**Mini ducted quadcopter with camera: product brief**

**Who and why**
- For teenagers and adults who want aerial selfies and short videos, indoors or outside in calm air.
- Must feel safe to launch among people. Sold as a cheap product, so cost matters at every step.

**What it does**
- Flies from a separate 2.4 GHz hand controller and sends live pictures to a phone.
- Holds its place indoors, without satellite positioning.
- The view is chosen before take-off, anywhere from level to straight down. It must stay put in flight.
- Lit along both sides, so that the pilot can find it at dusk.

**Targets**
- Volume: 200,000 a year.
- Size: at most 170 mm wide, 140 mm long and 65 mm high, to fit a jacket pocket or small bag.
- Mass: at most 85 g ready to fly.
- Hover time: 0.09 hours (5.4 minutes) on one charge.
- Must still climb when the battery is half used.

**Rough use**
- A hard landing puts 5 N upward on one foot. If the craft is drifting, the ground also drags that foot sideways with 3.5 N.
- The rotors are guarded at the sides and on top. A fingertip pressing on a guard with 5 N must not push it into the blades.
- Air temperature 0 to 35 °C. No rain.

**Battery**
- Changed without tools, so that users can carry spares.
- Must not connect if it is put in upside down.
- A spare can charge while the craft flies, from any 5 V USB charger with the Micro-B lead in the box, in 2 hours or less.

**Open**
- Processes, suppliers and internal layout.

The designer's answer:

**What the weight asks of the rotors**

Everything follows from mass. I start from a budget of 65 g, but the pieces add up to an estimated 80 g, so I size the lift for 80 g. Each rotor then carries 80 / 4 = 20 g. The closer rings of the grilles cost 4% of the lift, so it hovers at 20 / 0.96 = 20.8 g. To climb and correct, it needs clearly more.

Width and length limit the propeller. With 46 mm propellers and rotor centres 89 mm apart across and 61 mm along, the ducts span 153.6 mm. A 55 mm propeller would need less power. But each duct grows by 4.5 mm in radius and its centre moves out by as much, which makes the craft 171.6 mm wide and 143.6 mm long. Both break the limits. A 50 mm one would fit, at 161.6 x 133.6 mm, so its gain in lift must still be weighed against its mass; the model has 46 mm.

**Brushed motors, straight onto the propeller**

Brushless motors last longer, but each needs a three-phase drive. Four brushed motors need one switch each, which suits a cheap craft. I choose 8 x 16 mm coreless motors with a 1 mm shaft and press the propeller straight on.

| | Hover | Full thrust |
|---|---|---|
| Speed | 29,000 rpm | 33,800 rpm |
| Torque needed | 1.31 mN·m | 1.78 mN·m |
| Current | 2.0 A | 2.7 A |
| Lift per rotor | 20.8 g | 28 g |

The motor gives 0.7 mN·m per ampere after 0.13 A of idle current: (2.7 − 0.13) x 0.7 = 1.8 mN·m, which covers the peak. Thrust rises with speed squared, so 20.8 x (33.8 / 29.0)² = 28 g. Four rotors lift 112 g on a full cell; less 4% for the rings, that is 1.3 times the weight. At 3.7 V I estimate 94 g, and 94 x 0.96 / 80 is only 1.13 times. These motor figures need a bench test.

**An airframe of 0.7 mm walls**

The frame, upper shell, nose and belly cover weigh about 22 g in PP with 0.7 mm walls. In ABS at 1.1 mm they would weigh 22 x (1.1 / 0.7) x (1.04 / 0.90) = 40 g. The craft would then reach 98 g, over the limit. PP is lighter and flows more easily into thin walls.

Thin walls need a closed shape. The lower frame carries the floor, the duct walls and the motor pods. The upper shell carries the rims and the roof. Twelve 1.4 mm screws close them into a box. Eight windows in the deck save weight.

At 200,000 a year, injection moulding suits all the plastic pieces. The silicone feet are compression moulded and the battery contacts stamped. Frame and shell pull along the vertical axis, so I give upright faces draft and split the ducts between the two.

**Pods that are also legs**

Each motor stands in a pod hung on three struts under the propeller. The can is 8.0 mm across and the pod's crush ribs stand on 7.8 mm, so it is a push fit without glue. A silicone tip under each pod is the foot, which saves separate legs but sends every landing through the struts.

The two narrow struts are 1.4 mm wide and 2.8 mm deep, with 20.2 mm free. For 5 N shared by three struts, held at both ends, the stress is (5 / 3) x 20.2 / 2 / (1.4 x 2.8² / 6) = 9 MPa. If the duct wall gave no stiffness it would be 18 MPa. PP yields at about 30 MPa.

Sideways drag is harder, because it tilts the pod and adds to this stress. The struts lie 2.2 mm below the blade tips, and I estimate that 3.5 N closes this by 1.1 mm. Its moment on the struts, about 3.5 x 20 = 70 N·mm, has yet to be turned into stress and added to the landing's; if the total nears 30 MPa, the struts must grow.

The third strut is 4.4 mm wide and hollow underneath. It hides the motor's two 0.7 mm leads, which ribs 1.3 mm apart grip.

**Guards and lights**

A fine mesh would keep every finger out, but it costs mass and blocks air. I use domed grilles with 1.3 x 1.8 mm bars. Alone, these leave openings that pass a 14 mm circle, and a finger gets in. So three more rings, 1.0 x 1.6 mm, run over each duct and leave no gap wider than 5.6 mm. A round fingertip 8 mm across sinks 4 − √(4² − 2.8²) = 1.1 mm into such a gap, and the blades turn 7 mm below the rings.

The rings add 1.6 g in all. Each duct has 250 mm² of them in air that I estimate at 6.6 m/s, so they drag with 0.5 x 1.2 x 6.6² x 0.00025 x 1.2 = 0.008 N, 4% of a rotor's 0.2 N. The two grilles of a side are one ABS moulding, pressed into the shell by seven pegs. At the hub they clear the propeller by 6.5 mm.

A translucent PP band closes each pair of ducts between floor and rim. Flexible LED strips stand behind it, wedged between ribs. One band shape fits both sides.

**A camera set by hand**

A tilt motor would add mass, a driver and wiring for a setting that changes rarely. Instead the camera barrel turns on two 4 mm pins, and two O-rings, each squeezed by about 0.3 mm, hold it by friction. A pod of 5 g with its weight 10 mm off the pivot needs only 0.5 mN·m to hold. I expect 10 to 15 mN·m from the rings. Moulded faces stop it at level and at 90 degrees down.

The barrel is split through its pivot, so both halves mould without side cores and the camera's flex can be laid in before closing.

**A battery that carries its own charger**

The cell is a 3.7 V, 680 mAh pouch rated at 25C, or 17 A. One of 550 mAh would save 3 g but hover for only 4.9 minutes, even before the losses in the motor switches. Four motors at 2.7 A plus lights and electronics take about 11.5 A. The cell lies in a cartridge that slides out backward on rails once a thumb draws down the latch, which hooks 1.2 mm up through a window in the deck.

A charger in the craft would ground it while a spare charges. So the charge board and the Micro-B socket sit in the cartridge, and the socket is free once the battery is out. A key on the belly cover stops an upside-down battery 1.7 mm before its poles touch.

**Boards and wiring**

The flight board lies flat on short bosses over the deck, with the four motor switches, receiver, gyro and barometer. The controller limits each motor to 2.7 A and cuts the drives if a rotor is blocked. A video board in the nose serves the camera. An optical flow sensor looks down through the belly to hold position. Motor plugs are rated at 3 A, and the lights and the harness between the boards use 1 A plugs.

**Assembly and service**

1. Feet and motors go into the frame, then bands, LED strips, battery springs and boards.
2. The shell closes from above, with the power button captive under it.
3. The belly cover is screwed to the deck. The camera lies in its cradles while its flex is plugged in.
4. The nose comes down over the camera and is screwed from below.
5. Propellers, grilles and battery go on last.

A propeller is changed by pulling off one grille. A motor also needs the battery, the nose and then the shell taken off, to reach its plug.

**Check against the brief**

| Target | Verdict |
|---|---|
| 170 x 140 x 65 mm | Met: 154 x 126 x 56 mm; about 130 mm long while the camera swings |
| 85 g | To be tested: estimated 80 g, above my 65 g budget and before any bars under the blades |
| Hover 5.4 minutes | To be tested: the motors take 2.0 A at 2.93 V, so 4 x 2.0 x 2.93 / 3.7 = 6.3 A from the cell, lights and electronics 0.8 A, and the losses in the motor switches an estimated 0.3 A; 0.68 Ah / 7.4 A = 5.5 minutes, only just enough, and without the cell's sag under load or the bars under the blades, so the cell must be sized again with both |
| Climb at half charge | To be tested: estimated 1.13 times the weight, and less once bars under the blades add mass and block air |
| 5 N up on a foot | To be tested: 9 to 18 MPa straight up, but sideways drag adds to it |
| 3.5 N across a foot | Not shown: half the blade gap is used, and the struts' stress under both loads isn't worked out |
| Rotors guarded at the sides and on top | To be tested with a test finger: closed at the sides, and gaps of at most 5.6 mm on top |
| Safe to launch among people | Missed: the blades are open from below |
| 5 N on a guard | Not shown, and the outermost ring is too weak: pressed alone midway along its 37 mm between two spokes, it bears 5 x 37 / 8 / (1.0 x 1.6² / 6) = 54 MPa, and ABS yields at about 40 MPa, so it may stay bent toward the blades 7 mm below; short bars to the next ring in, not in the model yet, must halve each duct's two spans of 37 mm, for 27 MPa, and its one of 31 mm, which now bears 45 MPa |
| View level to straight down | Met: 0 to 90 degrees |
| View stays put | To be tested |
| Radio control, live picture, position hold, lights at dusk | To be tested |
| Battery without tools, safe upside down | Met: a thumb frees the latch, and the key stops it 1.7 mm short of contact |
| Charge in 2 hours | To be tested: 0.68 Ah / 0.44 A = 1.55 hours, plus the final taper; a plain USB port's 0.5 A is enough |
| 0 to 35 °C | To be tested: hot motor sockets at 35 °C; at 0 °C the cell's lift and the PP grade's toughness have to be checked |
| 200,000 a year | Not shown: moulding suits it, but cavities, cycle times and assembly time must be worked out; tooling not costed |
| Cheap | Not costed |

The weak spots are my own trades. The 680 mAh cell and the grilles' closer rings eat into a thin lift reserve. The blades are still open from below between the struts, where a finger can reach them. The frame needs bars there, but at the struts' height they would lie only 2.2 mm below the blade tips, and a drifting landing takes half of that. Their height, gaps, mass and lost lift must be worked out, and with them the cell, the total mass, the climb at half charge and the charging time. A test finger must settle the gaps above and below, and a bench test the lift they cost. The model below has no bars under the blades, and this holds up its release. Brushes wear out. The motor cans may run 60 degrees above the air in PP sockets, which needs a hot-day test. In 35 °C air that is 95 °C, where PP creeps: the ribs' grip must be worked out at that heat, and a grade that creeps less, such as glass-filled PP, used if it fails, since glue hardly holds on PP.

design.py (build123d, millimetres) builds the pieces and their assembly, and ends with product, the parts list, where each made piece names the folder of its shop programs. Its other words: bodies: what moves as one, the first standing still; joins: how the copies of a body hold; joints: a tree, each at 0 in the pose drawn; after: joints that move first; holds_by: the pair that keeps a setting, or hand, or load; flexible: thin and springy; stops: copies that meet at the end of a range; cables: drawn only; order: each copy with the way it comes from, and how far; show: about six seconds of the product at work; comes_out: pulls right out; bends: pressed aside as the other moves; limbs: a latch, tab or flap that bends as part of its piece; yearly: how many are made in a year; spec: the ratings, loads, sizes and flows of such a product; drives: what moves each axis; balances: it walks, flies, swims or balances. Part 1 of 3:

FILE: design.py
"""Mini ducted quadcopter with camera. x runs to the craft's left, y to its tail, z up from its feet."""

from functools import cache
from math import atan2, cos, degrees, exp, hypot, radians, sin, sqrt, tan

from build123d import *


# Mouldings
WALL = 0.7  # the airframe is PP, since walls this thin don't fill in ABS
ABS_WALL = 1.1
DRAFT = 1.0
DEEP_DRAFT = 0.6
SEAM = 0.15

# Rotors: the signs of x and y, the hand seen from above (1 is anticlockwise) and the blades' angle
ROTOR_X, ROTOR_Y = 44.5, 30.5
ROTORS = {"front left": (1, -1, 1, 48), "front right": (-1, -1, -1, -42), "rear right": (-1, 1, 1, 40), "rear left": (1, 1, -1, -40)}

# Ducts. Angles round a rotor count from outboard toward the other duct of that side.
THROAT_R, DUCT_R = 25.6, 32.3
FLOOR_Z, SPLIT_Z, RIM_Z, RIM_TOP = 25.6, 28.5, 32.5, 35.3
DECK_Z = FLOOR_Z + WALL
FLOOR_R = 28.9
BELL_R, BELL_Z = 4.8, 30.6
RIM_EDGE = 1.0
NOTCH_REACH = 34.0  # from each rotor to the centre of the hollow between two ducts
NOTCH_X = ROTOR_X + sqrt(NOTCH_REACH**2 - ROTOR_Y**2)
NOTCH_ANGLE = degrees(atan2(ROTOR_Y, NOTCH_X - ROTOR_X))
WEB_Y = -50.6
TAIL_CORNER, TAIL_Y = (13.5, 53.6), 56.4
FLOOR_END_Y = 47.6  # where the floor leaves the ducts, front and rear
BAND_WALL, BAND_FOOT_R, BAND_TOP_R, BAND_END_X = WALL, 29.7, 32.2, 20.3
BAND_TABS, TAB_ANGLE = (-122, -45, 0, 50), 6
BAND_LUGS = (-125, -60, 15)
STRIP_RIBS, STRIP_GRIPS, STRIP_T = (-130, -95, -56, -30, 38, 58), (-133, -52, 42), 0.2
STRIP_Z, STRIP_H, STRIP_FROM, STRIP_TO, STRIP_LEDS = DECK_Z + BAND_WALL, 3.0, -134, 62, 12

# Fuselage rows: y, crown z, crease x, crease z, side x, flare at the foot
HULL = [(-64, 54.8, 12.2, 53.0, 14.8, 0), (-52, 55.6, 12.2, 53.7, 15.5, 0), (-40, 55.8, 12.3, 53.8, 16.7, 0.6), (-26, 55.5, 12.6, 53.3, 17.4, 0.6),
        (-13, 54.6, 12.8, 52.2, 17.5, 0.6), (2, 52.6, 12.9, 50.4, 17.5, 0.8), (16, 49.9, 12.8, 47.9, 17.4, 1.0), (30, 46.7, 12.5, 44.8, 17.2, 1.0),
        (42, 43.6, 12.0, 41.9, 16.2, 1.6), (52, 40.8, 11.2, 39.3, 14.3, 2.4), (58, 39.0, 10.6, 37.7, 13.0, 2.6)]
SADDLE_REACH, SADDLE_SPREAD = 12.5, 11.5  # the blend from the fuselage's side out between the ducts
SKIRT_Z = 28.0
SEAM_Y, KNEE_Z, SILL_Y, SILL_Z = -13.0, 38.0, -22.0, 35.6
TAIL_LEAN = 22
TONGUE_W, TONGUE_Z = 9.0, 53.5
TICK_X, TICK_L = 5.5, 3.0
LUG_X, LUG_Y, LUG_Z = (15.65, 17.0), -51.9, 31.0

# Nose: the cheek's edge as y, z, corner radius; the facet runs outward from it
CHEEK_EDGE = [(-24, 57.0, 0), (-61.9, 52.9, 8.0), (-62.3, 40.0, 0), (-61.3, 29.3, 4.0), (-52.6, 29.7, 0)]
FACET_EDGE = [(-24, 51.6, 0), (-57.4, 49.2, 5.0), (-57.6, 40.0, 0), (-56.7, 31.2, 1.5), (-52.6, 30.6, 0)]
CHEEK_X, FACET_X = 11.3, 15.9
SLOT_X, SLOT_Y = 10.55, -39.2
CHEEK_Z, CHEEK_PART_Z = 30.3, 40.0
CHEEK_ROOM_Z = 49.0
# The front of the hollow in a cheek as y and z, at the slot's wall and at the skin
CHEEK_ROOM = [[(-56.8, CHEEK_ROOM_Z), (-59.2, 45.5), (-59.6, SKIRT_Z - 1)], [(-53.4, CHEEK_ROOM_Z), (-55.4, 45.5), (-55.8, SKIRT_Z - 1)]]
CHEEK_RIB_Y = 3.2  # to each side of the camera's pivot

# Belly and battery
BELLY_X, BELLY_Z, BELLY_EDGE = 15.4, 10.8, 1.6
CHIN = [(-52.5, 29.5), (-36.5, 18.0), (-23.0, BELLY_Z)]
DECK_FRONT_Y, DECK_BAY = -38.0, (14.0, -32.8)  # the deck's front edge, and its bay for the belly's chimneys
DECK_WINDOWS = [(-6.0, -26.5, 6.0, -20.5), (-6.0, -5.5, 6.0, 8.0), (-6.0, 10.0, 6.0, 23.5), (-14.0, 33.5, 14.0, 43.5)]  # they save weight
DECK_WINDOWS += [(sx * 8.0, y0, sx * 14.0, y1) for sx in (-1, 1) for y0, y1 in ((-10.0, 8.0), (10.0, 25.0))]
BATTERY_TAIL = [(BELLY_X, 49.5), (8.0, 53.0)]
BATTERY_OVERRUN = 0.4  # how far it can go on past its latch, until the lid's ears meet the rails
BATTERY_Y = SEAM_Y + BATTERY_OVERRUN + 0.3
KEY_X, KEY_W, KEY_L, KEYWAY_W = 12.8, 1.2, 3.2, 2.2  # stops a battery that is upside down before its poles touch
LID_T, LID_X = 0.75, 16.4
LID_Z = FLOOR_Z - SEAM - LID_T
RAIL_Y, RAIL_TOES, TOE_L, TOE_RAMP = (-11.0, 46.5), (-6.0, 16.0, 41.0), 6.0, (2.0, 0.7)  # the ramp's length and drop
LATCH_ROOT_Y, LATCH_Y, LATCH_END_Y, LATCH_W, CATCH_W, LATCH_RISE = 33.0, 49.5, 56.0, 12.0, 8.0, 1.35
LATCH_T, LATCH_RAMP, LATCH_DROP, LATCH_ANGLE = 2.2, 3.6, 3.4, 4.6  # the tongue, its catch's ramp, the notch under it, and how far it bends
CELL, CELL_Y, CELL_PLAY = (25.5, 43.0, 8.0), 23.0, 0.4  # an 802540 pouch with its protection board
CELL_PAD, CELL_PAD_Y, CELL_PAD_T, CELL_PAD_ROOM = (12.0, 20.0), 22.0, 3.0, 2.2
CELL_LEAD_X, CELL_LEAD_Z = 4.5, 17.6
CONTACT_X, CONTACT_W, CONTACT_T, CONTACT_R, CONTACT_WING = 4.3, 4.8, 0.3, 0.8, 1.0
CONTACT_Y, CONTACT_ROOT_Z, CONTACT_SLANT, CONTACT_TIP, CONTACT_TIP_SLANT = -14.3, 25.0, 16, 2.0, 35
CONTACT_FREE = 4.2  # degrees that a leaf is bent further than it sits: 0.8 mm and 1.8 N at its bow
CONTACT_ROOM, CONTACT_WINDOW_Y = CONTACT_X + CONTACT_W / 2 + 0.6, -9.9
CLIP_WALL, CLIP_W, CLIP_L, CLIP_TAIL, CLIP_T = 1.2, 5.6, 12.5, 8.0, 0.3
CONTACT_SILL_Z = 12.4
POLE_SINK, POLE_RIB = 1.6, 1.4  # the battery's poles lie at the back of two pockets, with a rib between them
POLE_Y = BATTERY_Y + POLE_SINK

# Motor pods and struts
POD_R, POD_FOOT_R, POD_BORE_R = 5.35, 4.9, 4.35
POD_Z, POD_WAIST_Z, POD_TOP = 3.6, 18.2, 24.9
POD_SLOT, POD_SLOT_TOP, POD_RIB_R = 2.4, 18.8, 6.2
GRIP_Z, GRIP_L, GRIP_W = 20.2, 2.8, 1.6
STRUT_ANGLES, WIDE_ANGLE = (0, -120), 120
STRUT_W, WIDE_W = 1.4, 4.4
STRUT_H = 2.8
STRUT_LOW, STRUT_HIGH = 21.3, 26.3  # the line of a strut's top at the pod and at the duct
STRUT_KNEE_R, STRUT_ROOT_Z = 23.9, 27.6  # outside the blades' tips it rises up the duct's wall
GROOVE_W, GROOVE_END_R = 2.8, 30.6  # the leads' way under the wide strut; its window in the floor passes the plug
GROOVE_NECK, GROOVE_PINCH, PINCH_RADII = 1.8, 1.3, (10.0, 20.0)  # its width in the pod's wall, and between the ribs that grip the leads
FOOT_R = 2.2
FOOT_STEM_D, FOOT_STEM_L = 2.0, 1.5

# Coreless motor 8 x 16 with a 1 mm shaft
MOTOR_D, MOTOR_L, MOTOR_Z, SHAFT_D, SHAFT_OUT = 8.0, 16.0, 8.3, 1.0, 6.0
BITE, SHAFT_BITE = 0.2, 0.1  # across the crests or flats that grip a can, peg, module or shaft

# Propeller. Blade stations: radius, chord, pitch angle, sweep of the chord's middle
PROP_R, PROP_Z, HUB_R, HUB_H, HUB_DOME, BLADE_Z, BLADE_T = 23.0, 25.3, 3.8, 5.0, 2.5, 3.1, 0.75
BLADE = [(3.3, 3.8, 33, 0.0), (7.0, 6.3, 29, -0.6), (11.0, 8.0, 24, -1.0), (15.0, 7.4, 19, -0.7), (19.0, 5.6, 15, -0.2), (PROP_R - 0.1, 3.0, 12, 0.4)]

# Grilles
DOME_Z, DOME_R, BAR_W, BAR_H, BAR_EDGE = 41.1, 112.0, 1.3, 1.8, 0.45
RING_R, ARC_R, BAR_BLEND, STAR_BLEND = 18.7, 30.4, 0.9, 1.6
SPOKES, SHORT_SPOKE = (-135, -45, 45, 90), 150
GUARD_RINGS, GUARD_W, GUARD_TOP, GUARD_FOOT = (5.4, 12.0, 24.5), 1.0, 0.6, 2.2  # closer rings that keep fingertips out, and their depths under the dome
PEG_R, PEG_D, PEG_Z, PEG_BOSS_D = 28.6, 1.7, 31.9, 3.4

# Camera pod, about its pivot. Barrel rows: y, half width, height above, depth below, fullness
PIVOT_Y, PIVOT_Z, TILT = -50.5, 40.4, 90
BARREL = [(-11.8, 9.85, 9.85, 9.85, 2.0), (-9.5, 9.65, 10.0, 9.9, 2.15), (-6.5, 9.6, 11.0, 10.6, 3.0), (-3.0, 9.6, 11.3, 10.8, 3.5), (12.0, 9.6, 11.3, 10.8, 3.5)]
BARREL_BACK_R, SPINE_X, SPINE_Y, SPINE_Z = 11.0, 6.3, 11.1, 11.6
FACE_R, FACE_T, FACE_STEPS, FACE_STEP, APERTURE_D = 10.1, 1.3, (8.5, 6.8, 5.5, 4.2, 2.9), 0.3, 1.6
TRUNNION_D, TRUNNION_BORE, TRUNNION_X, TRUNNION_PLAY, RING_CORD = 4.0, 1.9, 11.5, 0.12, 1.0
RING_SEAT_X, RING_X = 9.75, 10.1  # each O-ring is squeezed 0.3 between a seat on the barrel and a cheek
UPRIGHT_T = 1.5
BARREL_PEGS, BARREL_PEG_D = [(-7.0, 4.5), (7.0, 4.5)], 1.2
FACE_KEYS = {1: 2.0, -1: 1.2}  # widths of the ribs in the upper and the lower half that clock the face
MODULE_W, FLOW_W, MODULE_H, LENS_D, LENS_H = 6.5, 6.0, 2.6, 4.6, 1.6
FLEX_W, FLEX_T, FLEX_Z, FLEX_SLOT_Y = 6.0, 0.15, 38.3, -3.0  # the camera's flex, where it leaves the pod, and the end of its slot there
FLOW_Y = -19.6

# Power button
BUTTON_Y, BUTTON_D = 26.5, 8.2
BUTTON_RING_R, BUTTON_GROOVE = 2.3, (0.6, 0.2)  # the groove's width and depth
BUTTON_SEAT_Z, BUTTON_FLOAT, BUTTON_TRAVEL = 44.0, 0.35, 0.25  # the float keeps the shell from holding the switch down
SWITCH_W, SWITCH_BODY, SWITCH_H = 6.0, 3.5, 4.3

# Boards
BOARD_Z, BOARD_T = 30.1, 0.8
BOARD_TOP = BOARD_Z + BOARD_T
CONTACT_WING_Z = (DECK_Z, BOARD_Z - 0.1)
FLIGHT_BOARD = (-12.0, -16.5, 12.0, 32.0)  # x and y of two corners
VIDEO_BOARD = (-15.5, -32.8, 15.5, -17.1)
FLIGHT_SCREWS, FLIGHT_RESTS = [(-9.7, -14.2), (9.5, 29.5)], [(10.0, -14.5), (-10.0, 30.0)]
VIDEO_SCREWS = [(-13.0, -19.5), (13.0, -19.5)]
CHARGE_BOARD, CHARGE_SCREWS = (-13.4, -8.3, 13.4, -0.1), [(-11.2, -4.2), (11.2, -4.2)]
USB, CHARGER, CHARGE_LIGHT = (-4.5, -5.0), (4.7, -4.2), (8.9, -1.5)
CHARGE_PADS = {"plus": (10.1, -7.2), "minus": (-10.1, -7.2), "thermistor": (-1.2, -1.8)}
USB_SHELL, USB_MOUTH = (8.0, 3.0, 4.9), (6.9, 1.85, 3.5)  # upright USB Micro-B socket, Molex 105133
CHARGE_TOP = FLOOR_Z - 0.3 - USB_SHELL[2]
CHARGE_Z = CHARGE_TOP - BOARD_T
BARO, RADIO_AERIAL, WIFI_AERIAL = (8.6, 22.6), (-8.5, 25.6), (-8.6, -19.0)
BARO_PAD, BARO_PAD_T, PAD_R = (5.0, 5.0), 5.0, 1.0
PITCH, SOCKET_W, SOCKET_H = 1.25, 3.2, 4.2  # Molex PicoBlade 53047 header and 51021 plug
MOTOR_PITCH, MOTOR_SOCKET, MOTOR_PLUG, MOTOR_MATED_H = 1.2, (4.2, 4.5, 1.4), (3.2, 4.0, 1.25), 1.55  # Molex Pico-EZmate 78171 and 78172
MOTOR_MOUTH_Y = -2.5  # from that socket's origin to the side where the leads leave
FLEX_SOCKET, FLEX_TAIL, FLEX_GRIP = (15.4, 4.4, 6.05), (12.5, 0.3, 6.0), 3.5  # Molex 502231, upright, and the flex's stiffened end
# Sockets: x, y, turn, and the poles of a PicoBlade
MOTOR_SOCKETS = {"front left": (8.7, -9.4, 90), "front right": (-8.7, -5.8, -90), "rear right": (-8.7, 8.8, -90), "rear left": (8.7, 5.2, 90)}
FLIGHT_SOCKETS = {"left lights": (9.4, -0.3, 90, 2), "right lights": (-9.4, -0.3, -90, 2), "link": (0, -7.8, 180, 4)}
VIDEO_SOCKETS = {"video link": (-12.2, -27.2, -90, 4), "flow sensor": (12.2, -27.2, 90, 6)}
FLEX_SOCKET_Y = -28.6

# Thread-forming screws, 1.4 mm
SCREW_D, PILOT_D, CLEAR_D, BOSS_D = 1.4, 1.1, 1.55, 3.0
SUNK_D, SUNK_H, PAN_D, PAN_H = 2.5, 0.55, 2.7, 1.16
SHELL_SCREW_L, NOSE_SCREW_L, BOARD_SCREW_L = 6.0, 6.0, 5.0
PILOT_L = 3.1  # the straight part of a board screw's hole
RING_SCREW_R, RING_SCREW_ANGLES = 27.4, (-109, 12)  # each beside a strut
BODY_SCREWS = [(-37.0, 0), (37.0, 0), (-8.0, 48.0), (8.0, 48.0)]
NOSE_SCREWS, BELLY_SCREWS = [(-7.0, -35.6), (7.0, -35.6)], [(-9.6, -26.0), (9.6, -26.0)]
WELL_D, WELL_FLOOR, SPIGOT_L = PAN_D + 0.5, 1.2, 0.8  # those four lie in wells of the belly cover, whose cups take the bosses' ends
NOSE_BOSS_Z, BELLY_BOSS_Z = 48.8, FLOOR_Z - SPIGOT_L

LOW = (Align.CENTER, Align.CENTER, Align.MIN)
UPSIDE_DOWN = Rot(180, 0, 0)
CORNERS = [(sx, sy) for sx, sy, _, _ in ROTORS.values()]
CENTRES = [(sx * ROTOR_X, sy * ROTOR_Y) for sx, sy in CORNERS]


def lean(height, angle=DRAFT):
    return height * tan(radians(angle))


def heading(sx, sy, angle):
    """An angle round that rotor, as a direction in plan."""
    return degrees(atan2(-sy * sin(radians(angle)), sx * cos(radians(angle))))


def round_rotor(sx, sy, r, angle):
    way = radians(heading(sx, sy, angle))
    return sx * ROTOR_X + r * cos(way), sy * ROTOR_Y + r * sin(way)


def at_ducts(angles, corners=CORNERS):
    """Places on the rotors' axes whose x points along each angle."""
    return [Pos(sx * ROTOR_X, sy * ROTOR_Y) * Rot(0, 0, heading(sx, sy, a)) for sx, sy in corners for a in angles]


def both_sides(half):
    """An outline from its half on +x."""
    return half + [(-x, y) for x, y in reversed(half) if x]


def grille_pegs(sx):
    """Where the grille of that side is pegged to the rims: at the end of each outer spoke, and between the ducts."""
    return [round_rotor(sx, sy, PEG_R, a) for sy in (-1, 1) for a in SPOKES[:-1]] + [(sx * ROTOR_X, 0)]


SHELL_SCREWS = [round_rotor(sx, sy, RING_SCREW_R, a) for sx, sy in CORNERS for a in RING_SCREW_ANGLES] + BODY_SCREWS


def smooth(rows, at):
    """The row at that place, on a smooth curve through the given rows that never overshoots them."""
    rates = [[(v - u) / (b[0] - a[0]) for u, v in zip(a, b)] for a, b in zip(rows, rows[1:])]
    slopes = [rates[0], *([2 * p * q / (p + q) if p * q > 0 else 0 for p, q in zip(a, b)] for a, b in zip(rates, rates[1:])), rates[-1]]
    k = min(max(sum(r[0] <= at for r in rows) - 1, 0), len(rows) - 2)
    step = rows[k + 1][0] - rows[k][0]
    t = (at - rows[k][0]) / step
    return [(1 + 2 * t) * (1 - t) ** 2 * a + t * (1 - t) ** 2 * step * p + t * t * (3 - 2 * t) * b + t * t * (t - 1) * step * q
            for a, b, p, q in zip(rows[k], rows[k + 1], slopes[k], slopes[k + 1])]


def steps(first, last, count):
    return [first + (last - first) * k / (count - 1) for k in range(count)]


def turned(profile, angle=360):
    """A solid of revolution about z, from its (r, z) corners."""
    with BuildPart() as solid:
        with BuildSketch(Plane.XZ):
            Polygon(*profile, align=None)
        revolve(axis=Axis.Z, revolution_arc=angle)
    return solid.part


def post(d, foot, tip, draft=DEEP_DRAFT):
    """A round boss or core pin on the z axis, d across at its tip and wider toward its foot."""
    return turned([(0, foot), (d / 2 + lean(abs(tip - foot), draft), foot), (d / 2, tip), (0, tip)])


def pilot(depth):
    """A board screw's hole, down from z = 0 and through: a lead-in, the pilot, then a wider end."""
    r = PILOT_D / 2
    return turned([(0, 0), (r + 0.2, 0), (r, -0.2), (r, -PILOT_L), (r + 0.1, -depth), (0, -depth)])


def slab(profile, x0, x1):
    """A (y, z) outline, drawn out from x0 to x1."""
    with BuildPart() as solid:
        with BuildSketch(Plane.YZ.offset(x0)):
            Polygon(*profile, align=None)
        extrude(amount=x1 - x0, dir=(1, 0, 0))
    return solid.part


def rib(profile, width):
    """An (x, z) outline, drawn out to both sides of y = 0."""
    with BuildPart() as solid:
        with BuildSketch(Plane.XZ):
            Polygon(*profile, align=None)
        extrude(amount=width / 2, both=True)
    return solid.part


def block(x0, x1, y0, y1, foot, tip, draft=0.0):
    """A box with these sides at its foot, which narrows by the draft toward its tip."""
    with BuildPart() as solid:
        with BuildSketch(Plane.XY.offset(foot)):
            with Locations(((x0 + x1) / 2, (y0 + y1) / 2)):
                Rectangle(abs(x1 - x0), abs(y1 - y0))
        extrude(amount=tip - foot, taper=draft)
    return solid.part


def fin(profile, width):
    """A rib that is this wide at its lowest point and has draft upward."""
    heights = [z for _, z in profile]
    return rib(profile, width + 1) & block(-50, 50, -width / 2, width / 2, min(heights), max(heights) + 1, DRAFT)


def tapered(low, z0, high, z1):
    """A solid between two outlines in plan."""
    with BuildPart() as solid:
        for outline, z in ((low, z0), (high, z1)):
            with BuildSketch(Plane.XY.offset(z)):
                Polygon(*outline, align=None)
        loft(ruled=True)
    return solid.part


# ---------------------------------------------------------------- the skin that shell and nose are cut from

def lip_z(x, y):
    """The height of the ducts' lips at this place."""
    short = max(THROAT_R + BELL_R - hypot(x - ROTOR_X, abs(y) - ROTOR_Y), 0)
    return BELL_Z + sqrt(BELL_R**2 - short**2)


def hull_points(y):
    """The fuselage's half section: the crown, the crease, then down the side and out until it dips into the lips."""
    _, crown, crease_x, crease_z, side_x, flare = smooth(HULL, y)
    flare += SADDLE_REACH * exp(-((y / SADDLE_SPREAD) ** 2))
    hem = lip_z(side_x + flare, y) - 0.55
    points = [Vector(0, y, crown)]
    for down, out in ((0, 0), (0.3, 0), (0.56, 0.03), (0.77, 0.17), (0.91, 0.48), (1, 1)):
        x = crease_x + (side_x - crease_x) * (1.75 * down - 0.75 * down**2) + flare * out
        points.append(Vector(x, y, crease_z + (hem - crease_z) * down))
    return points


def hull_section(y, inset):
    points, ahead, behind = hull_points(y), hull_points(y - 0.5), hull_points(y + 0.5)

    def inward(k, along):
        """The step in the section's plane that leaves a wall of one unit there."""
        flat, true = Vector(along.Z, 0, -along.X).normalized(), along.cross(behind[k] - ahead[k]).normalized()
        return flat / abs(flat.dot(true))

    last = len(points) - 1
    ways = [inward(0, Vector(1, 0, 0)), None, *(inward(k, points[min(k + 1, last)] - points[k - 1]) for k in range(2, last + 1))]
    top = inward(1, Vector(points[1].X, 0, 2 * (points[1].Z - points[0].Z)))
    side = inward(1, points[2] - points[1])
    ways[1] = (top + side) / (1 + top.normalized().dot(side.normalized()))
    crown, *right = [p + way * inset for p, way in zip(points, ways)]
    skirt = Vector(right[-1].X + lean(right[-1].Z - SKIRT_Z), y, SKIRT_Z)
    flip = lambda p: Vector(-p.X, p.Y, p.Z)
    knots = list(range(len(right)))
    return Wire([Edge.make_spline([flip(right[0]), crown, right[0]], parameters=[0, 1, 2]), Edge.make_spline(right, parameters=knots),
                 Edge.make_line(right[-1], skirt), Edge.make_line(skirt, flip(skirt)), Edge.make_line(flip(skirt), flip(right[-1])),
                 Edge.make_spline([flip(p) for p in reversed(right)], parameters=knots)])


@cache
def hull(inset=0.0):
    """The whole fuselage above the ducts; with an inset, the room inside it."""
    with BuildPart() as solid:
        add(Solid.make_loft([hull_section(y, inset) for y in steps(HULL[0][0], HULL[-1][0], 36)]))
        rise, back = 12.0, 1.6 + inset * 1.1
        sag = (TAIL_Y - TAIL_CORNER[1]) * (22 / TAIL_CORNER[0]) ** 2
        for z, ahead in ((RIM_TOP - rise, back - lean(rise, TAIL_LEAN)), (RIM_TOP + rise, back + lean(rise, TAIL_LEAN))):
            with BuildSketch(Plane.XY.offset(z)):
                with BuildLine():
                    edge = ThreePointArc((-22, TAIL_Y - sag - ahead), (0, TAIL_Y - ahead), (22, TAIL_Y - sag - ahead))
                    Polyline(edge @ 1, (22, 70), (-22, 70), edge @ 0)
                make_face()
        loft(ruled=True, mode=Mode.SUBTRACT)
    return solid.part


def duct_plan(r, front, rear):
    """Four rings of radius r, the hollows between them, and the body with these front and rear corners."""
    with BuildSketch() as plan:
        with Locations(*CENTRES):
            Circle(r)
        touch = [(ROTOR_X + r * cos(radians(NOTCH_ANGLE)), sy * (ROTOR_Y - r * sin(radians(NOTCH_ANGLE)))) for sy in (-1, 1)]
        Polygon(*both_sides([*front, (ROTOR_X, -ROTOR_Y), *touch, (ROTOR_X, ROTOR_Y), *rear]), align=None)
        with Locations((NOTCH_X, 0), (-NOTCH_X, 0)):
            Circle(NOTCH_REACH - r, mode=Mode.SUBTRACT)
    return plan.sketch


def bell(inset):
    """The duct's mouth: the throat, flaring out over the rim."""
    r, middle = BELL_R - inset, THROAT_R + BELL_R
    with BuildPart() as solid:
        with BuildSketch(Plane.XZ):
            with BuildLine():
                CenterArc((middle, BELL_Z), r, 93, 86)
                a, b = [(middle + r * cos(radians(t)), BELL_Z + r * sin(radians(t))) for t in (93, 179)]
                Polyline(a, (a[0], RIM_TOP + 3), (0, RIM_TOP + 3), (0, FLOOR_Z), (b[0] - lean(b[1] - FLOOR_Z), FLOOR_Z), b)
            make_face()
        revolve(axis=Axis.Z)
    return solid.part


@cache
def wing(inset=0.0):
    """The rims of the four ducts and the deck between them; with an inset, the room under them."""
    foot = SKIRT_Z - 1 if inset else RIM_Z
    with BuildPart() as solid:
        with BuildSketch(Plane.XY.offset(foot)):
            x, y, root = *TAIL_CORNER, ROTOR_X - 13
            add(duct_plan(DUCT_R - inset, [(root, WEB_Y + inset)], [(root, y - 6)]))
            with BuildLine():
                edge = ThreePointArc((-x, y - inset), (0, TAIL_Y - inset), (x, y - inset))
                Polyline(edge @ 1, (root, y - 4 - inset), (root, ROTOR_Y), (-root, ROTOR_Y), (-root, y - 4 - inset), edge @ 0)
            make_face()
        extrude(amount=RIM_TOP - inset - foot)
        fillet(solid.faces().sort_by(Axis.Z)[-1].edges(), max(RIM_EDGE - inset, 0.3))
        if not inset:
            with Locations(*[(x, y, SPLIT_Z) for x, y in CENTRES]):
                Cylinder(THROAT_R + 3, RIM_Z - SPLIT_Z + 1, align=LOW)
        with Locations(*CENTRES):
            add(bell(inset), mode=Mode.SUBTRACT)
    return solid.part


def nose_zone(gap=0.0):
    """All that lies ahead of the cross seam and above the sills."""
    return slab([(SEAM_Y - gap, 70), (SEAM_Y - gap, KNEE_Z + gap), (SILL_Y, SILL_Z + gap), (WEB_Y - gap, SILL_Z + gap),
                 (WEB_Y - gap, SKIRT_Z - 5), (-80, SKIRT_Z - 5), (-80, 70)], -30, 30)


def camera_slot(wall=0.0):
    return block(-SLOT_X - wall, SLOT_X + wall, -80, SLOT_Y + wall, CHEEK_Z - 3, 60, -DEEP_DRAFT if wall else DEEP_DRAFT)


def cheek_outline(corners, x):
    """The cheek seen from the side, carried on to the rear."""
    points = [(y, z) for y, z, _ in corners] + [(corners[-1][0], CHEEK_Z - 4), (corners[0][0], CHEEK_Z - 4)]
    with BuildSketch(Plane.YZ.offset(x)) as outline:
        Polygon(*points, align=None)
        for y, z, r in corners:
            if r:
                fillet(outline.vertices().sort_by_distance((y, z, 0))[0], r)
    return outline.sketch


@cache
def cheek_waste():
    """What the front edge and the facet take off the cheek on +x."""
    with BuildPart() as keep:
        extrude(cheek_outline(CHEEK_EDGE, CHEEK_X), amount=3, dir=(-1, 0, 0))
        loft([cheek_outline(CHEEK_EDGE, CHEEK_X), cheek_outline(FACET_EDGE, FACET_X)], ruled=True)
        extrude(cheek_outline(FACET_EDGE, FACET_X), amount=6, dir=(1, 0, 0))
    with BuildPart() as waste:
        add(block(SLOT_X - 1, 20, -70, -26, CHEEK_Z - 3, 60))
        add(keep.part, mode=Mode.SUBTRACT)
    return waste.part


# ---------------------------------------------------------------- airframe

def make_upper_shell():
    with BuildPart() as fuselage:
        add(hull())
        add(block(-40, 40, WEB_Y + 0.2, 70, RIM_Z + 0.3, 70), mode=Mode.INTERSECT)
        add(nose_zone(), mode=Mode.SUBTRACT)
    with BuildPart() as rim_bosses:
        with Locations(*[(x, y) for x, y in SHELL_SCREWS if abs(x) > BELLY_X]):
            add(post(BOSS_D - 0.1, RIM_TOP, SPLIT_Z))
        for sx in (-1, 1):
            with Locations(*grille_pegs(sx)):
                add(post(PEG_BOSS_D, RIM_TOP, PEG_Z - 1))
        with Locations(*at_ducts(SPOKES[:-1])):
            add(block(THROAT_R, PEG_R, -1.1, 1.1, PEG_Z - 1, RIM_TOP, -DEEP_DRAFT))
        add(wing(WALL / 2), mode=Mode.INTERSECT)
    with BuildPart() as roof_bosses:
        with Locations(*[(x, y) for x, y in SHELL_SCREWS if abs(x) < BELLY_X]):
            add(post(BOSS_D - 0.1, 46, SPLIT_Z))
        with Locations((0, BUTTON_Y)):
            add(post(BUTTON_D + 2.2, 54, BUTTON_SEAT_Z))
        add(block(-TONGUE_W / 2, TONGUE_W / 2, SEAM_Y + 0.1, SEAM_Y + 1.6, TONGUE_Z - WALL, 58))
        add(hull(WALL / 2), mode=Mode.INTERSECT)
    with BuildPart() as shell:
        add(wing())
        add(fuselage.part)
        add(wing(WALL), mode=Mode.SUBTRACT)
        add(hull(WALL), mode=Mode.SUBTRACT)
        add(rim_bosses.part)
        add(roof_bosses.part)
        # the tongue on which the nose's rear edge lies, and the lugs, with a lead-in, that back the cheeks against the friction rings
        add(block(-TONGUE_W / 2, TONGUE_W / 2, SEAM_Y - 1.8, SEAM_Y + 1, TONGUE_Z - WALL, TONGUE_Z))
        lug = [(WEB_Y + 0.8, RIM_Z + 0.1), (WEB_Y - 0.1, RIM_Z + 0.1), (WEB_Y - 0.1, LUG_Z), (LUG_Y + 0.3, LUG_Z), (LUG_Y, SILL_Z - 1), (LUG_Y + 0.6, SILL_Z), (WEB_Y + 0.8, SILL_Z)]
        lead_in = Pos(0, WEB_Y - 1) * rib([(LUG_X[0], SILL_Z - 0.7), (LUG_X[0] + 0.35, SILL_Z), (LUG_X[0], SILL_Z)], 2)
        backing = slab(lug, *LUG_X) - lead_in
        add([backing, backing.mirror(Plane.YZ)])
        # pilot holes, square holes whose flats bite the grilles' pegs, the button's hole and its keyway
        with Locations(*[(x, y, SPLIT_Z) for x, y in SHELL_SCREWS]):
            Cylinder(PILOT_D / 2, FLOOR_Z + SHELL_SCREW_L + 0.7 - SPLIT_Z, align=LOW, mode=Mode.SUBTRACT)
        with BuildSketch(Plane.XY.offset(PEG_Z - 0.3)):
            with Locations(*grille_pegs(1), *grille_pegs(-1)):
                Rectangle(PEG_D - BITE, PEG_D - BITE)
        extrude(amount=RIM_TOP - PEG_Z + 1, taper=-DEEP_DRAFT, mode=Mode.SUBTRACT)
        with Locations((0, BUTTON_Y)):
            add(post(BUTTON_D + 0.3, BUTTON_SEAT_Z - 1, 52), mode=Mode.SUBTRACT)
        add(block(-0.8, 0.8, BUTTON_Y - BUTTON_D, BUTTON_Y, BUTTON_SEAT_Z - 1, BUTTON_SEAT_Z + 1.8), mode=Mode.SUBTRACT)
    return shell.part


def trunnion_slot():
    """The slot in a cheek, open downward, whose round end is the trunnion's bearing."""
    r = TRUNNION_D / 2 + TRUNNION_PLAY
    with BuildPart() as slot:
        with BuildSketch(Plane.YZ):
            with Locations((PIVOT_Y, PIVOT_Z)):
                Circle(r)
            wide = r + lean(PIVOT_Z - CHEEK_Z)
            flank = [(wide + 0.6, CHEEK_Z - 1), (wide + 0.6, CHEEK_Z), (wide, CHEEK_Z + 1.5), (r, PIVOT_Z)]
            Polygon(*[(PIVOT_Y + y, z) for y, z in both_sides(flank)], align=None)
        extrude(amount=TRUNNION_X + 0.3, both=True)
    return slot.part


def cheek_front(ahead=0.0):
    """What bounds the hollow of the cheek on +x, above it and behind its facet."""
    with BuildPart() as solid:
        for x, front in zip((CHEEK_X - 0.3, FACET_X - 0.4), CHEEK_ROOM):
            edge = [(y - ahead, z + ahead) for y, z in [(SLOT_Y + 0.4, CHEEK_ROOM_Z), *front]]
            with BuildSketch(Plane.YZ.offset(x)):
                Polygon((SLOT_Y + 0.6 - ahead, 60), *edge, (-70, edge[-1][1]), (-70, 60), align=None)
        loft(ruled=True)
        extrude(solid.faces().sort_by(Axis.X)[-1], amount=4)
    return solid.part


def flex_notch():
    """The flex's way through the rear wall of the camera's slot, open downward."""
    half = FLEX_W / 2 + 0.7
    return block(-half, half, SLOT_Y - 1, SLOT_Y + 2, CHEEK_Z - 1, FLEX_Z + 1.2, DRAFT)


def make_nose_cover():
    with BuildPart() as room:
        add(hull(WALL))
        add(camera_slot(WALL), mode=Mode.SUBTRACT)
        add([cheek_front(), cheek_front().mirror(Plane.YZ)], mode=Mode.SUBTRACT)
        # ribs tie each cheek's two walls together where the friction ring presses
        with Locations((0, PIVOT_Y - CHEEK_RIB_Y), (0, PIVOT_Y + CHEEK_RIB_Y)):
            add(block(-20, 20, -0.35, 0.35, SILL_Z + 2 * SEAM, 52, -DEEP_DRAFT), mode=Mode.SUBTRACT)
    with BuildPart() as bosses:  # short, and cored up to the roof
        with Locations(*NOSE_SCREWS):
            add(post(BOSS_D - 0.1, 58, NOSE_BOSS_Z))
        add(hull(WALL / 2), mode=Mode.INTERSECT)
    with BuildPart() as ticks:
        for x in (-TICK_X, TICK_X):
            add(block(x - 0.25, x + 0.25, SEAM_Y - TICK_L, SEAM_Y, 50, 58))
        add(hull(0.25), mode=Mode.SUBTRACT)
    with BuildPart() as nose:
        add(hull())
        add(nose_zone(SEAM), mode=Mode.INTERSECT)
        # the walls of the camera's slot go down to the belly cover
        add(block(-SLOT_X - 2, SLOT_X + 2, WEB_Y - 1, SLOT_Y + 2, CHEEK_Z, SILL_Z + 1))
        add(room.part, mode=Mode.SUBTRACT)
        add(camera_slot(), mode=Mode.SUBTRACT)
        add([cheek_waste(), cheek_waste().mirror(Plane.YZ)], mode=Mode.SUBTRACT)
        add(block(-20, 20, CHEEK_EDGE[-1][0] - 0.05, SEAM_Y, SKIRT_Z - 1, CHEEK_Z), mode=Mode.SUBTRACT)
        add(trunnion_slot(), mode=Mode.SUBTRACT)
        add(flex_notch(), mode=Mode.SUBTRACT)
        add(bosses.part)
        add(ticks.part, mode=Mode.SUBTRACT)
        # a fine rib runs up each cheek from the shell's lug
        with Locations(Pos(0, LUG_Y + 0.6), Pos(0, LUG_Y + 0.6) * Rot(0, 0, 180)):
            add(rib([(LUG_X[0] - 0.7, SILL_Z + SEAM), (LUG_X[0] + 0.3, SILL_Z + SEAM), (LUG_X[0] - 1, CHEEK_PART_Z + 0.5)], 0.8))
        with Locations(*[(x, y, NOSE_BOSS_Z) for x, y in NOSE_SCREWS]):
            Cylinder(PILOT_D / 2, NOSE_SCREW_L - WELL_FLOOR + 0.6, align=LOW, mode=Mode.SUBTRACT)
            Cone(PILOT_D / 2 + 0.2, PILOT_D / 2, 0.3, align=LOW, mode=Mode.SUBTRACT)
    return nose.part


def strut_top(r):
    return STRUT_LOW + (STRUT_HIGH - STRUT_LOW) * (r - POD_R) / (THROAT_R - POD_R)


def strut_side(r0, r1, top, bottom):
    """A strut's outline between two radii, and between two depths under its top."""
    return [(r0, strut_top(r0) - bottom), (r1, strut_top(r1) - bottom), (r1, strut_top(r1) - top), (r0, strut_top(r0) - top)]


def strut(width, reach):
    """From the pod's wall to the duct's; its foot runs on under the floor to that radius."""
    root, wall = POD_BORE_R + 0.2, THROAT_R + 0.3
    return rib([(root, strut_top(root) - STRUT_H), (wall, strut_top(wall) - STRUT_H), (reach, FLOOR_Z - 0.3), (reach, FLOOR_Z + 0.3), (wall, FLOOR_Z + 0.3),
                (wall, STRUT_ROOT_Z + 0.3), (STRUT_KNEE_R, strut_top(STRUT_KNEE_R)), (root, strut_top(root))], width)


def pod_slot():
    return block(MOTOR_D / 2 - 0.4, POD_RIB_R + 1, -POD_SLOT / 2, POD_SLOT / 2, POD_Z - 1, POD_SLOT_TOP, DEEP_DRAFT)


def lead_groove():
    """The leads' way under the wide strut, from the pod's slot to the window in the floor. Two pairs of ribs grip them.."""
    collar = THROAT_R + WALL
    with BuildPart() as groove:
        add(rib(strut_side(MOTOR_D / 2 - 0.3, POD_RIB_R, WALL, STRUT_H + 2), GROOVE_NECK))
        add(rib(strut_side(POD_R + 0.3, collar + 0.5, WALL, STRUT_H + 2), GROOVE_W))
        add(block(collar + 0.05, GROOVE_END_R, -GROOVE_W / 2, GROOVE_W / 2, FLOOR_Z - STRUT_H, DECK_Z))
        with Locations(*[(r, side * (GROOVE_PINCH + GROOVE_W) / 2, STRUT_LOW) for r in PINCH_RADII for side in (-1, 1)]):
            Box(WALL, GROOVE_W, 12, mode=Mode.SUBTRACT)
    return groove.part


def crest(r):
    """A crush rib in plan, from the pod's wall in to that radius."""
    return [(POD_BORE_R + 0.2, -GRIP_W / 2), (POD_BORE_R + 0.2, GRIP_W / 2), (r, 0.15), (r, -0.15)]


def crush_rib(z):
    """A straight land from that height up, and its lead-in."""
    land = crest((MOTOR_D - BITE) / 2)
    return tapered(land, z, land, z + GRIP_L) + tapered(land, z + GRIP_L, crest(POD_BORE_R + 0.05), z + GRIP_L + 1.7)


@cache
def pod():
    """A motor's socket on its three struts; the wide one, which hides the leads, points along x."""
    floor, grip = POD_Z + WALL, (MOTOR_D - BITE) / 2
    with BuildPart() as solid:
        add(turned([(FOOT_STEM_D / 2, POD_Z), (POD_FOOT_R - 0.6, POD_Z), (POD_FOOT_R, POD_Z + 0.6), (POD_R, POD_WAIST_Z), (POD_R - 0.1, POD_TOP - 0.3),
                    (POD_R - 0.35, POD_TOP), (POD_BORE_R, POD_TOP), (POD_BORE_R - 0.25, floor), (FOOT_STEM_D / 2 + WALL, floor),
                    (FOOT_STEM_D / 2 + WALL, POD_Z + FOOT_STEM_L), (FOOT_STEM_D / 2, POD_Z + FOOT_STEM_L)]))
        # three ledges carry the can, and two rings of three crush ribs grip it
        with PolarLocations(0, 3, start_angle=60):
            add(block(grip - 0.7, POD_BORE_R + 0.2, -1.3, 1.3, floor - 0.2, MOTOR_Z, DEEP_DRAFT))
            add(crush_rib(MOTOR_Z))
        with PolarLocations(0, 3):
            add(crush_rib(GRIP_Z))
            add(tapered(crest(POD_BORE_R), POD_SLOT_TOP, crest(grip), GRIP_Z))
        with PolarLocations(0, 6, start_angle=30):
            add(fin([(POD_R - 0.5, POD_WAIST_Z - 0.6), (POD_RIB_R, POD_WAIST_Z - 0.6), (POD_RIB_R - 0.3, POD_TOP - 2.2), (POD_R - 0.5, POD_TOP - 1.0)], 1.1))
        add(strut(WIDE_W, GROOVE_END_R - 0.2))
        with Locations(*[Rot(0, 0, a - WIDE_ANGLE) for a in STRUT_ANGLES]):
            add(strut(STRUT_W, FLOOR_R - 0.3))
        with PolarLocations(0, 3):
            add(pod_slot(), mode=Mode.SUBTRACT)
    return solid.part


def end_wall(low, high, inward):
    """A leaning wall from the frame's floor to the shell's rim, along two lines in plan."""
    thick = lambda line: line + [(x, y + inward * WALL * 1.1) for x, y in reversed(line)]
    return tapered(thick(low), FLOOR_Z, thick(high), RIM_Z)


def tail_line(ahead):
    """The tail's edge from one light band to the other, set ahead of the rim's."""
    x, y = TAIL_CORNER
    end = (BAND_END_X - 0.1, FLOOR_END_Y if ahead else y - 2.4)
    return both_sides([(0, TAIL_Y - ahead), (x / 2, TAIL_Y - 0.7 - ahead), (x, y - ahead), end])[::-1]


def sunk_hole():
    return turned([(0, FLOOR_Z), (SUNK_D / 2, FLOOR_Z), (CLEAR_D / 2, FLOOR_Z + SUNK_H * (SUNK_D - CLEAR_D) / (SUNK_D - SCREW_D)), (CLEAR_D / 2, SPLIT_Z), (0, SPLIT_Z)])


def toe_side(y, top, bottom):
    """A rail's toe seen from the side, between two depths under the face that the lid slides on; its rear end ramps down."""
    z, (run, drop) = LID_Z - 0.1, TOE_RAMP
    line = [(y - TOE_L / 2, z), (y + TOE_L / 2, z), (y + TOE_L / 2 + run, z - drop)]
    return [(y, z - bottom) for y, z in line] + [(y, z - top) for y, z in reversed(line)]


def make_lower_frame():
    inner, outer, sink = BELLY_X + 0.3, BAND_END_X - 0.1, lean(RIM_Z - FLOOR_Z, TAIL_LEAN)
    rear = [(x, y) for x, y in sorted(tail_line(sink), reverse=True) if x >= 0]
    across = lambda ahead: sorted(tail_line(ahead))
    with BuildPart() as frame:
        floor = duct_plan(FLOOR_R, [(inner, DECK_FRONT_Y), (inner, -FLOOR_END_Y), (outer, -FLOOR_END_Y), (outer, -ROTOR_Y)], [(outer, ROTOR_Y), *rear])
        with BuildSketch(Plane.XY.offset(FLOOR_Z)):
            add(floor)
            with Locations(*CENTRES):
                Circle(THROAT_R + WALL / 2, mode=Mode.SUBTRACT)
        extrude(amount=WALL)
        with Locations(*CENTRES):
            add(turned([(THROAT_R - 0.08, FLOOR_Z), (THROAT_R + WALL, FLOOR_Z), (THROAT_R + WALL - 0.03, SPLIT_Z), (THROAT_R - 0.03, SPLIT_Z)]))
        with Locations(*at_ducts([WIDE_ANGLE])):
            add(pod())
        # leaning walls close the ends of the light bands
        add(end_wall(across(sink), across(0), -1))
        for sx in (-1, 1):
            add(end_wall([(sx * inner, -FLOOR_END_Y), (sx * outer, -FLOOR_END_Y)], [(sx * inner, WEB_Y), (sx * outer, WEB_Y)], 1))
        # ribs that carry the LED strips and centre the shell's throats
        with Locations(*at_ducts(STRIP_RIBS)):
            collar = THROAT_R + WALL
            add(rib([(collar - 0.4, DECK_Z), (FLOOR_R - 0.02, DECK_Z), (FLOOR_R - 0.05, SPLIT_Z + 0.7), (collar + 0.4, SPLIT_Z + 0.7), (collar + 0.05, SPLIT_Z), (collar - 0.4, SPLIT_Z)], WALL))
        # bosses for the shell and the boards
        with Locations(*SHELL_SCREWS):
            add(post(BOSS_D - 0.1, DECK_Z, SPLIT_Z))
        with Locations(*FLIGHT_SCREWS, *VIDEO_SCREWS):
            add(post(BOSS_D, DECK_Z, BOARD_Z))
        with Locations(*FLIGHT_RESTS, (0, FLEX_SOCKET_Y)):
            add(post(1.6, DECK_Z, BOARD_Z))
        with Locations(*BELLY_SCREWS):  # their lower ends locate the belly cover, and the video board rests on them
            add([post(BOSS_D - 0.1, DECK_Z, BOARD_Z), post(BOSS_D - 0.1, FLOOR_Z, BELLY_BOSS_Z)])
        # The contacts' holder: each leaf bears on its window's front edge, and with its wings on the ends of two ribs, so that its solder carries only current.
        for sx in (-1, 1):
            for side, end in ((-1, CONTACT_WINDOW_Y + WALL), (1, BUTTON_Y)):
                x = CONTACT_X + side * (CONTACT_W / 2 + 0.12)
                add(block(sx * x, sx * (x + side * (WALL + 0.05)), CONTACT_Y + CONTACT_T / 2, end, DECK_Z, BOARD_Z - 0.2, DEEP_DRAFT))
        add(block(-CONTACT_ROOM, CONTACT_ROOM, CONTACT_WINDOW_Y + 0.05, CONTACT_WINDOW_Y + WALL + 0.1, DECK_Z, BOARD_Z - 0.2, DEEP_DRAFT))
        with Locations((0, BUTTON_Y)):  # takes the finger's force from under the switch
            add(post(2.4, DECK_Z, BOARD_Z))
        # the battery's rails
        for sx in (-1, 1):
            add(block(sx * (LID_X + SEAM), sx * (LID_X + SEAM + WALL), *RAIL_Y, FLOOR_Z, LID_Z - 0.1 - WALL))
            for y in RAIL_TOES:
                add(slab(toe_side(y, 0, WALL), *sorted((sx * (BELLY_X + SEAM), sx * (LID_X + SEAM + WALL)))))
                add(block(sx * (BELLY_X + 0.05), sx * (LID_X + SEAM), y - TOE_L / 2 - 0.1, y + TOE_L / 2 + TOE_RAMP[0] + 0.1, LID_Z, DECK_Z + 1), mode=Mode.SUBTRACT)
        # windows for the latch and the contacts, and the bay for the belly's chimneys
        add(block(-CATCH_W / 2 - 0.5, CATCH_W / 2 + 0.5, LATCH_Y - LATCH_RAMP - BATTERY_OVERRUN - 0.2, LATCH_Y + 0.03, FLOOR_Z, DECK_Z), mode=Mode.SUBTRACT)
        with Locations((-CONTACT_X, 0), (CONTACT_X, 0)):
            add(block(-CONTACT_W / 2 - 0.1, CONTACT_W / 2 + 0.1, CONTACT_Y - CONTACT_T / 2, CONTACT_WINDOW_Y, FLOOR_Z, DECK_Z), mode=Mode.SUBTRACT)
        add(block(-DECK_BAY[0], DECK_BAY[0], DECK_FRONT_Y, DECK_BAY[1], FLOOR_Z, DECK_Z), mode=Mode.SUBTRACT)
        add([block(x0, x1, y0, y1, FLOOR_Z, DECK_Z) for x0, y0, x1, y1 in DECK_WINDOWS], mode=Mode.SUBTRACT)
        with Locations(*at_ducts([WIDE_ANGLE])):
            add(lead_groove(), mode=Mode.SUBTRACT)
        with Locations(*SHELL_SCREWS):
            add(sunk_hole(), mode=Mode.SUBTRACT)
        with Locations(*[(x, y, BOARD_Z) for x, y in FLIGHT_SCREWS + VIDEO_SCREWS]):
            add(pilot(BOARD_Z - FLOOR_Z), mode=Mode.SUBTRACT)
        with Locations(*[Pos(x, y, BELLY_BOSS_Z) * UPSIDE_DOWN for x, y in BELLY_SCREWS]):
            add(pilot(BOARD_Z - BELLY_BOSS_Z), mode=Mode.SUBTRACT)
    return frame.part


def band_section():
    return [(BAND_FOOT_R - BAND_WALL, FLOOR_Z), (BAND_FOOT_R, FLOOR_Z), (BAND_TOP_R - 0.02, RIM_Z - 0.4), (BAND_TOP_R, RIM_Z), (BAND_TOP_R - BAND_WALL, RIM_Z)]

def make_light_band():
    """The band of the ducts on +x: two arcs and the hollow between them."""
    sweep_angle, inside = 160 + NOTCH_ANGLE, BAND_FOOT_R - BAND_WALL
    with BuildPart() as band:
        for sy, start in ((-1, -160), (1, -NOTCH_ANGLE)):
            with Locations(Pos(ROTOR_X, sy * ROTOR_Y) * Rot(0, 0, start)):
                add(turned(band_section(), sweep_angle))
        with Locations(Pos(NOTCH_X, 0) * Rot(0, 0, 180 - NOTCH_ANGLE)):
            add(turned([(NOTCH_REACH - r, z) for r, z in band_section()], 2 * NOTCH_ANGLE))
        split(bisect_by=Plane.YZ.offset(BAND_END_X))
        # tabs that lie on the frame's floor
        for sy in (-1, 1):
            for a in BAND_TABS:
                with Locations(Pos(ROTOR_X, sy * ROTOR_Y) * Rot(0, 0, heading(1, sy, a) - TAB_ANGLE / 2)):
                    add(turned([(FLOOR_R - 1, DECK_Z), (inside, DECK_Z), (inside, FLOOR_Z), (inside + 0.4, FLOOR_Z), (BAND_FOOT_R, STRIP_Z), (FLOOR_R - 1, STRIP_Z)], TAB_ANGLE))
        # lugs that stand up inside the shell's rim
        rim = DUCT_R - WALL - 0.1
        with Locations(*at_ducts(BAND_LUGS, [(1, -1), (1, 1)])):
            add(rib([(rim - 0.85, RIM_Z - 2.4), (rim - 0.3, RIM_Z - 2.4), (rim, RIM_Z - 1), (rim, RIM_Z + 0.5), (rim - 0.15, RIM_Z + 0.7), (rim - 0.8, RIM_Z + 0.7)], 2))
        # ribs beside the frame's, between which the LED strips are wedged
        with Locations(*at_ducts(STRIP_GRIPS, [(1, -1), (1, 1)])):
            jaw = FLOOR_R + 0.02
            add(rib([(jaw, FLOOR_Z), (jaw + 0.4, FLOOR_Z), (jaw + 1.85, SPLIT_Z + 1.2), (jaw + 0.6, SPLIT_Z + 1.2), (jaw, SPLIT_Z)], WALL))
    return band.part


def dome_z(r):
    return DOME_Z - DOME_R + sqrt(DOME_R**2 - r**2)


def grille_half(first, last):
    """The grille over one duct, about the rotor's axis; its outer arc runs between these angles."""
    with BuildSketch() as plan:
        Circle(RING_R + BAR_W / 2)
        Circle(RING_R - BAR_W / 2, mode=Mode.SUBTRACT)
        for a, reach in [(a, ARC_R - 0.7 * (a == SPOKES[-1])) for a in SPOKES] + [(SHORT_SPOKE, RING_R)]:
            with PolarLocations(reach / 2, 1, start_angle=a):
                Rectangle(reach, BAR_W)
        with BuildLine(mode=Mode.PRIVATE):
            arc = CenterArc((0, 0), ARC_R, first, last - first)
        SlotArc(arc, BAR_W)
        fillet([v for v in plan.vertices() if hypot(v.X, v.Y) < RING_R / 2], STAR_BLEND)
        fillet([v for v in plan.vertices() if RING_R / 2 < hypot(v.X, v.Y) < RING_R + BAR_W], BAR_BLEND)
        on_arc = lambda v: first < degrees(atan2(v.Y, v.X)) < min(last, SPOKES[-1] - 10)
        fillet([v for v in plan.vertices() if ARC_R - BAR_W < hypot(v.X, v.Y) < ARC_R - 0.5 and on_arc(v)], BAR_BLEND)
    with BuildPart() as half:
        extrude(plan.sketch, amount=DOME_Z + 1)
        with Locations((0, 0, DOME_Z - DOME_R)):
            Sphere(DOME_R, rotation=(90, 0, 0), mode=Mode.INTERSECT)
        split(bisect_by=Plane.XY.offset(RIM_TOP))
        fillet(half.faces().filter_by(GeomType.SPHERE).edges(), BAR_EDGE)
        with Locations((0, 0, DOME_Z - DOME_R - BAR_H)):
            Sphere(DOME_R, rotation=(90, 0, 0), mode=Mode.SUBTRACT)
        # the closer rings lie under the bars' rounded edges, and a short bar ties the outermost to the free side
        under = lambda r, depth: (r, dome_z(r) - depth)
        for r in GUARD_RINGS:
            r0, r1 = r - GUARD_W / 2, r + GUARD_W / 2
            add(turned([under(r0, GUARD_FOOT), under(r1, GUARD_FOOT), under(r1 - 0.05, GUARD_TOP), under(r0 + 0.05, GUARD_TOP)]))
        with Locations(Rot(0, 0, SHORT_SPOKE)):
            r0, r1 = RING_R, GUARD_RINGS[-1]
            add(rib([under(r0, GUARD_FOOT - 0.1), under(r1, GUARD_FOOT - 0.1), under(r1, GUARD_TOP + 0.1), under(r0, GUARD_TOP + 0.1)], BAR_W - 0.2))
    return half.part


@cache
def make_left_grille():
    """The two grilles of one side, in one piece."""
    with BuildPart() as grille:
        with Locations((ROTOR_X, -ROTOR_Y)):
            add(grille_half(SPOKES[0], SPOKES[2]))
        with Locations((ROTOR_X, ROTOR_Y)):
            add(grille_half(SPOKES[1], SPOKES[3] - 3).mirror(Plane.XZ))
        with Locations((ROTOR_X, 0)):
            add(turned([(0, RIM_TOP), (1.7, RIM_TOP), (1.65, dome_z(ARC_R) + 0.2), (1.1, dome_z(ARC_R) + 0.6), (0, dome_z(ARC_R) + 0.6)]))
        # raised heels over the free ends of the arcs and of the rear spoke
        with BuildPart(mode=Mode.PRIVATE) as heel:
            rise = dome_z(PEG_R) + 0.55
            add(rib([(PEG_R - 6, dome_z(PEG_R - 6) - 0.9), (PEG_R + 1, RIM_TOP + 0.6), (ARC_R + 0.4, RIM_TOP + 0.6), (ARC_R + 0.3, dome_z(ARC_R)),
                     (ARC_R - 0.7, rise), (PEG_R - 1, rise + 0.1), (PEG_R - 6, dome_z(PEG_R - 6) - 0.2)], BAR_W - 0.2))
        with Locations(*at_ducts([SPOKES[2]], [(1, -1)]), *at_ducts(SPOKES[:2], [(1, 1)])):
            add(heel.part)
        with Locations(*grille_pegs(1)):
            top = dome_z(PEG_R) - BAR_H + 0.8
            add(turned([(0, PEG_Z), (PEG_D / 2 - 0.25, PEG_Z), (PEG_D / 2, PEG_Z + 0.4), (PEG_D / 2, top), (0, top)]))
    return grille.part


def make_right_grille():
    with BuildPart() as grille:
        mirror(make_left_grille(), about=Plane.YZ)
    return grille.part


def belly(inset=0.0):
    """The belly cover's outer body; with an inset, the room in it."""
    top, slope = CHEEK_Z + 2, (CHIN[0][1] - CHIN[1][1]) / (CHIN[1][0] - CHIN[0][0])
    keel = [(y, z + inset * k) for (y, z), k in zip(CHIN, (1.2, 1.2, 1))]
    with BuildPart() as solid:
        with BuildSketch(Plane.YZ) as side:
            Polygon((keel[0][0] - 6, keel[0][1] + 6 * slope), *keel[1:], (0, keel[2][1]), (0, top + 6), (keel[0][0] - 6, top + 6), align=None)
            fillet(side.vertices().sort_by(Axis.Y)[:3].sort_by(Axis.X)[:2], 8)
        extrude(amount=20, both=True)
        add(rib([(inset - BELLY_X - lean(10, DEEP_DRAFT), CHEEK_Z + 10), (BELLY_X - inset + lean(10, DEEP_DRAFT), CHEEK_Z + 10), (BELLY_X - inset - lean(CHEEK_Z, DEEP_DRAFT), 0),
                 (inset - BELLY_X + lean(CHEEK_Z, DEEP_DRAFT), 0)], 140), mode=Mode.INTERSECT)
        fillet([e for e in solid.edges() if abs(e.center().X) > BELLY_X - 2 and e.center().Y < -1 and e.center().Z < FLOOR_Z + 2], BELLY_EDGE - inset)
        add(block(-20, 20, CHIN[0][0] + inset * 2.5, SEAM_Y - inset, CHEEK_Z + inset, BELLY_Z - 1, DEEP_DRAFT), mode=Mode.INTERSECT)
    return solid.part


WELLS = [(place, NOSE_BOSS_Z) for place in NOSE_SCREWS] + [(place, BELLY_BOSS_Z) for place in BELLY_SCREWS]


def well_bore(boss_z):
    """A screw's well from below, its hole, and the cup with a lead-in that takes the end of its boss."""
    seat, r, cup = boss_z - WELL_FLOOR, WELL_D / 2, BOSS_D / 2
    return turned([(0, BELLY_Z), (r + lean(seat - BELLY_Z, DEEP_DRAFT), BELLY_Z), (r, seat), (CLEAR_D / 2, seat), (CLEAR_D / 2, boss_z), (cup, boss_z),
                   (cup, boss_z + SPIGOT_L / 2), (cup + 0.3, boss_z + SPIGOT_L), (0, boss_z + SPIGOT_L)])
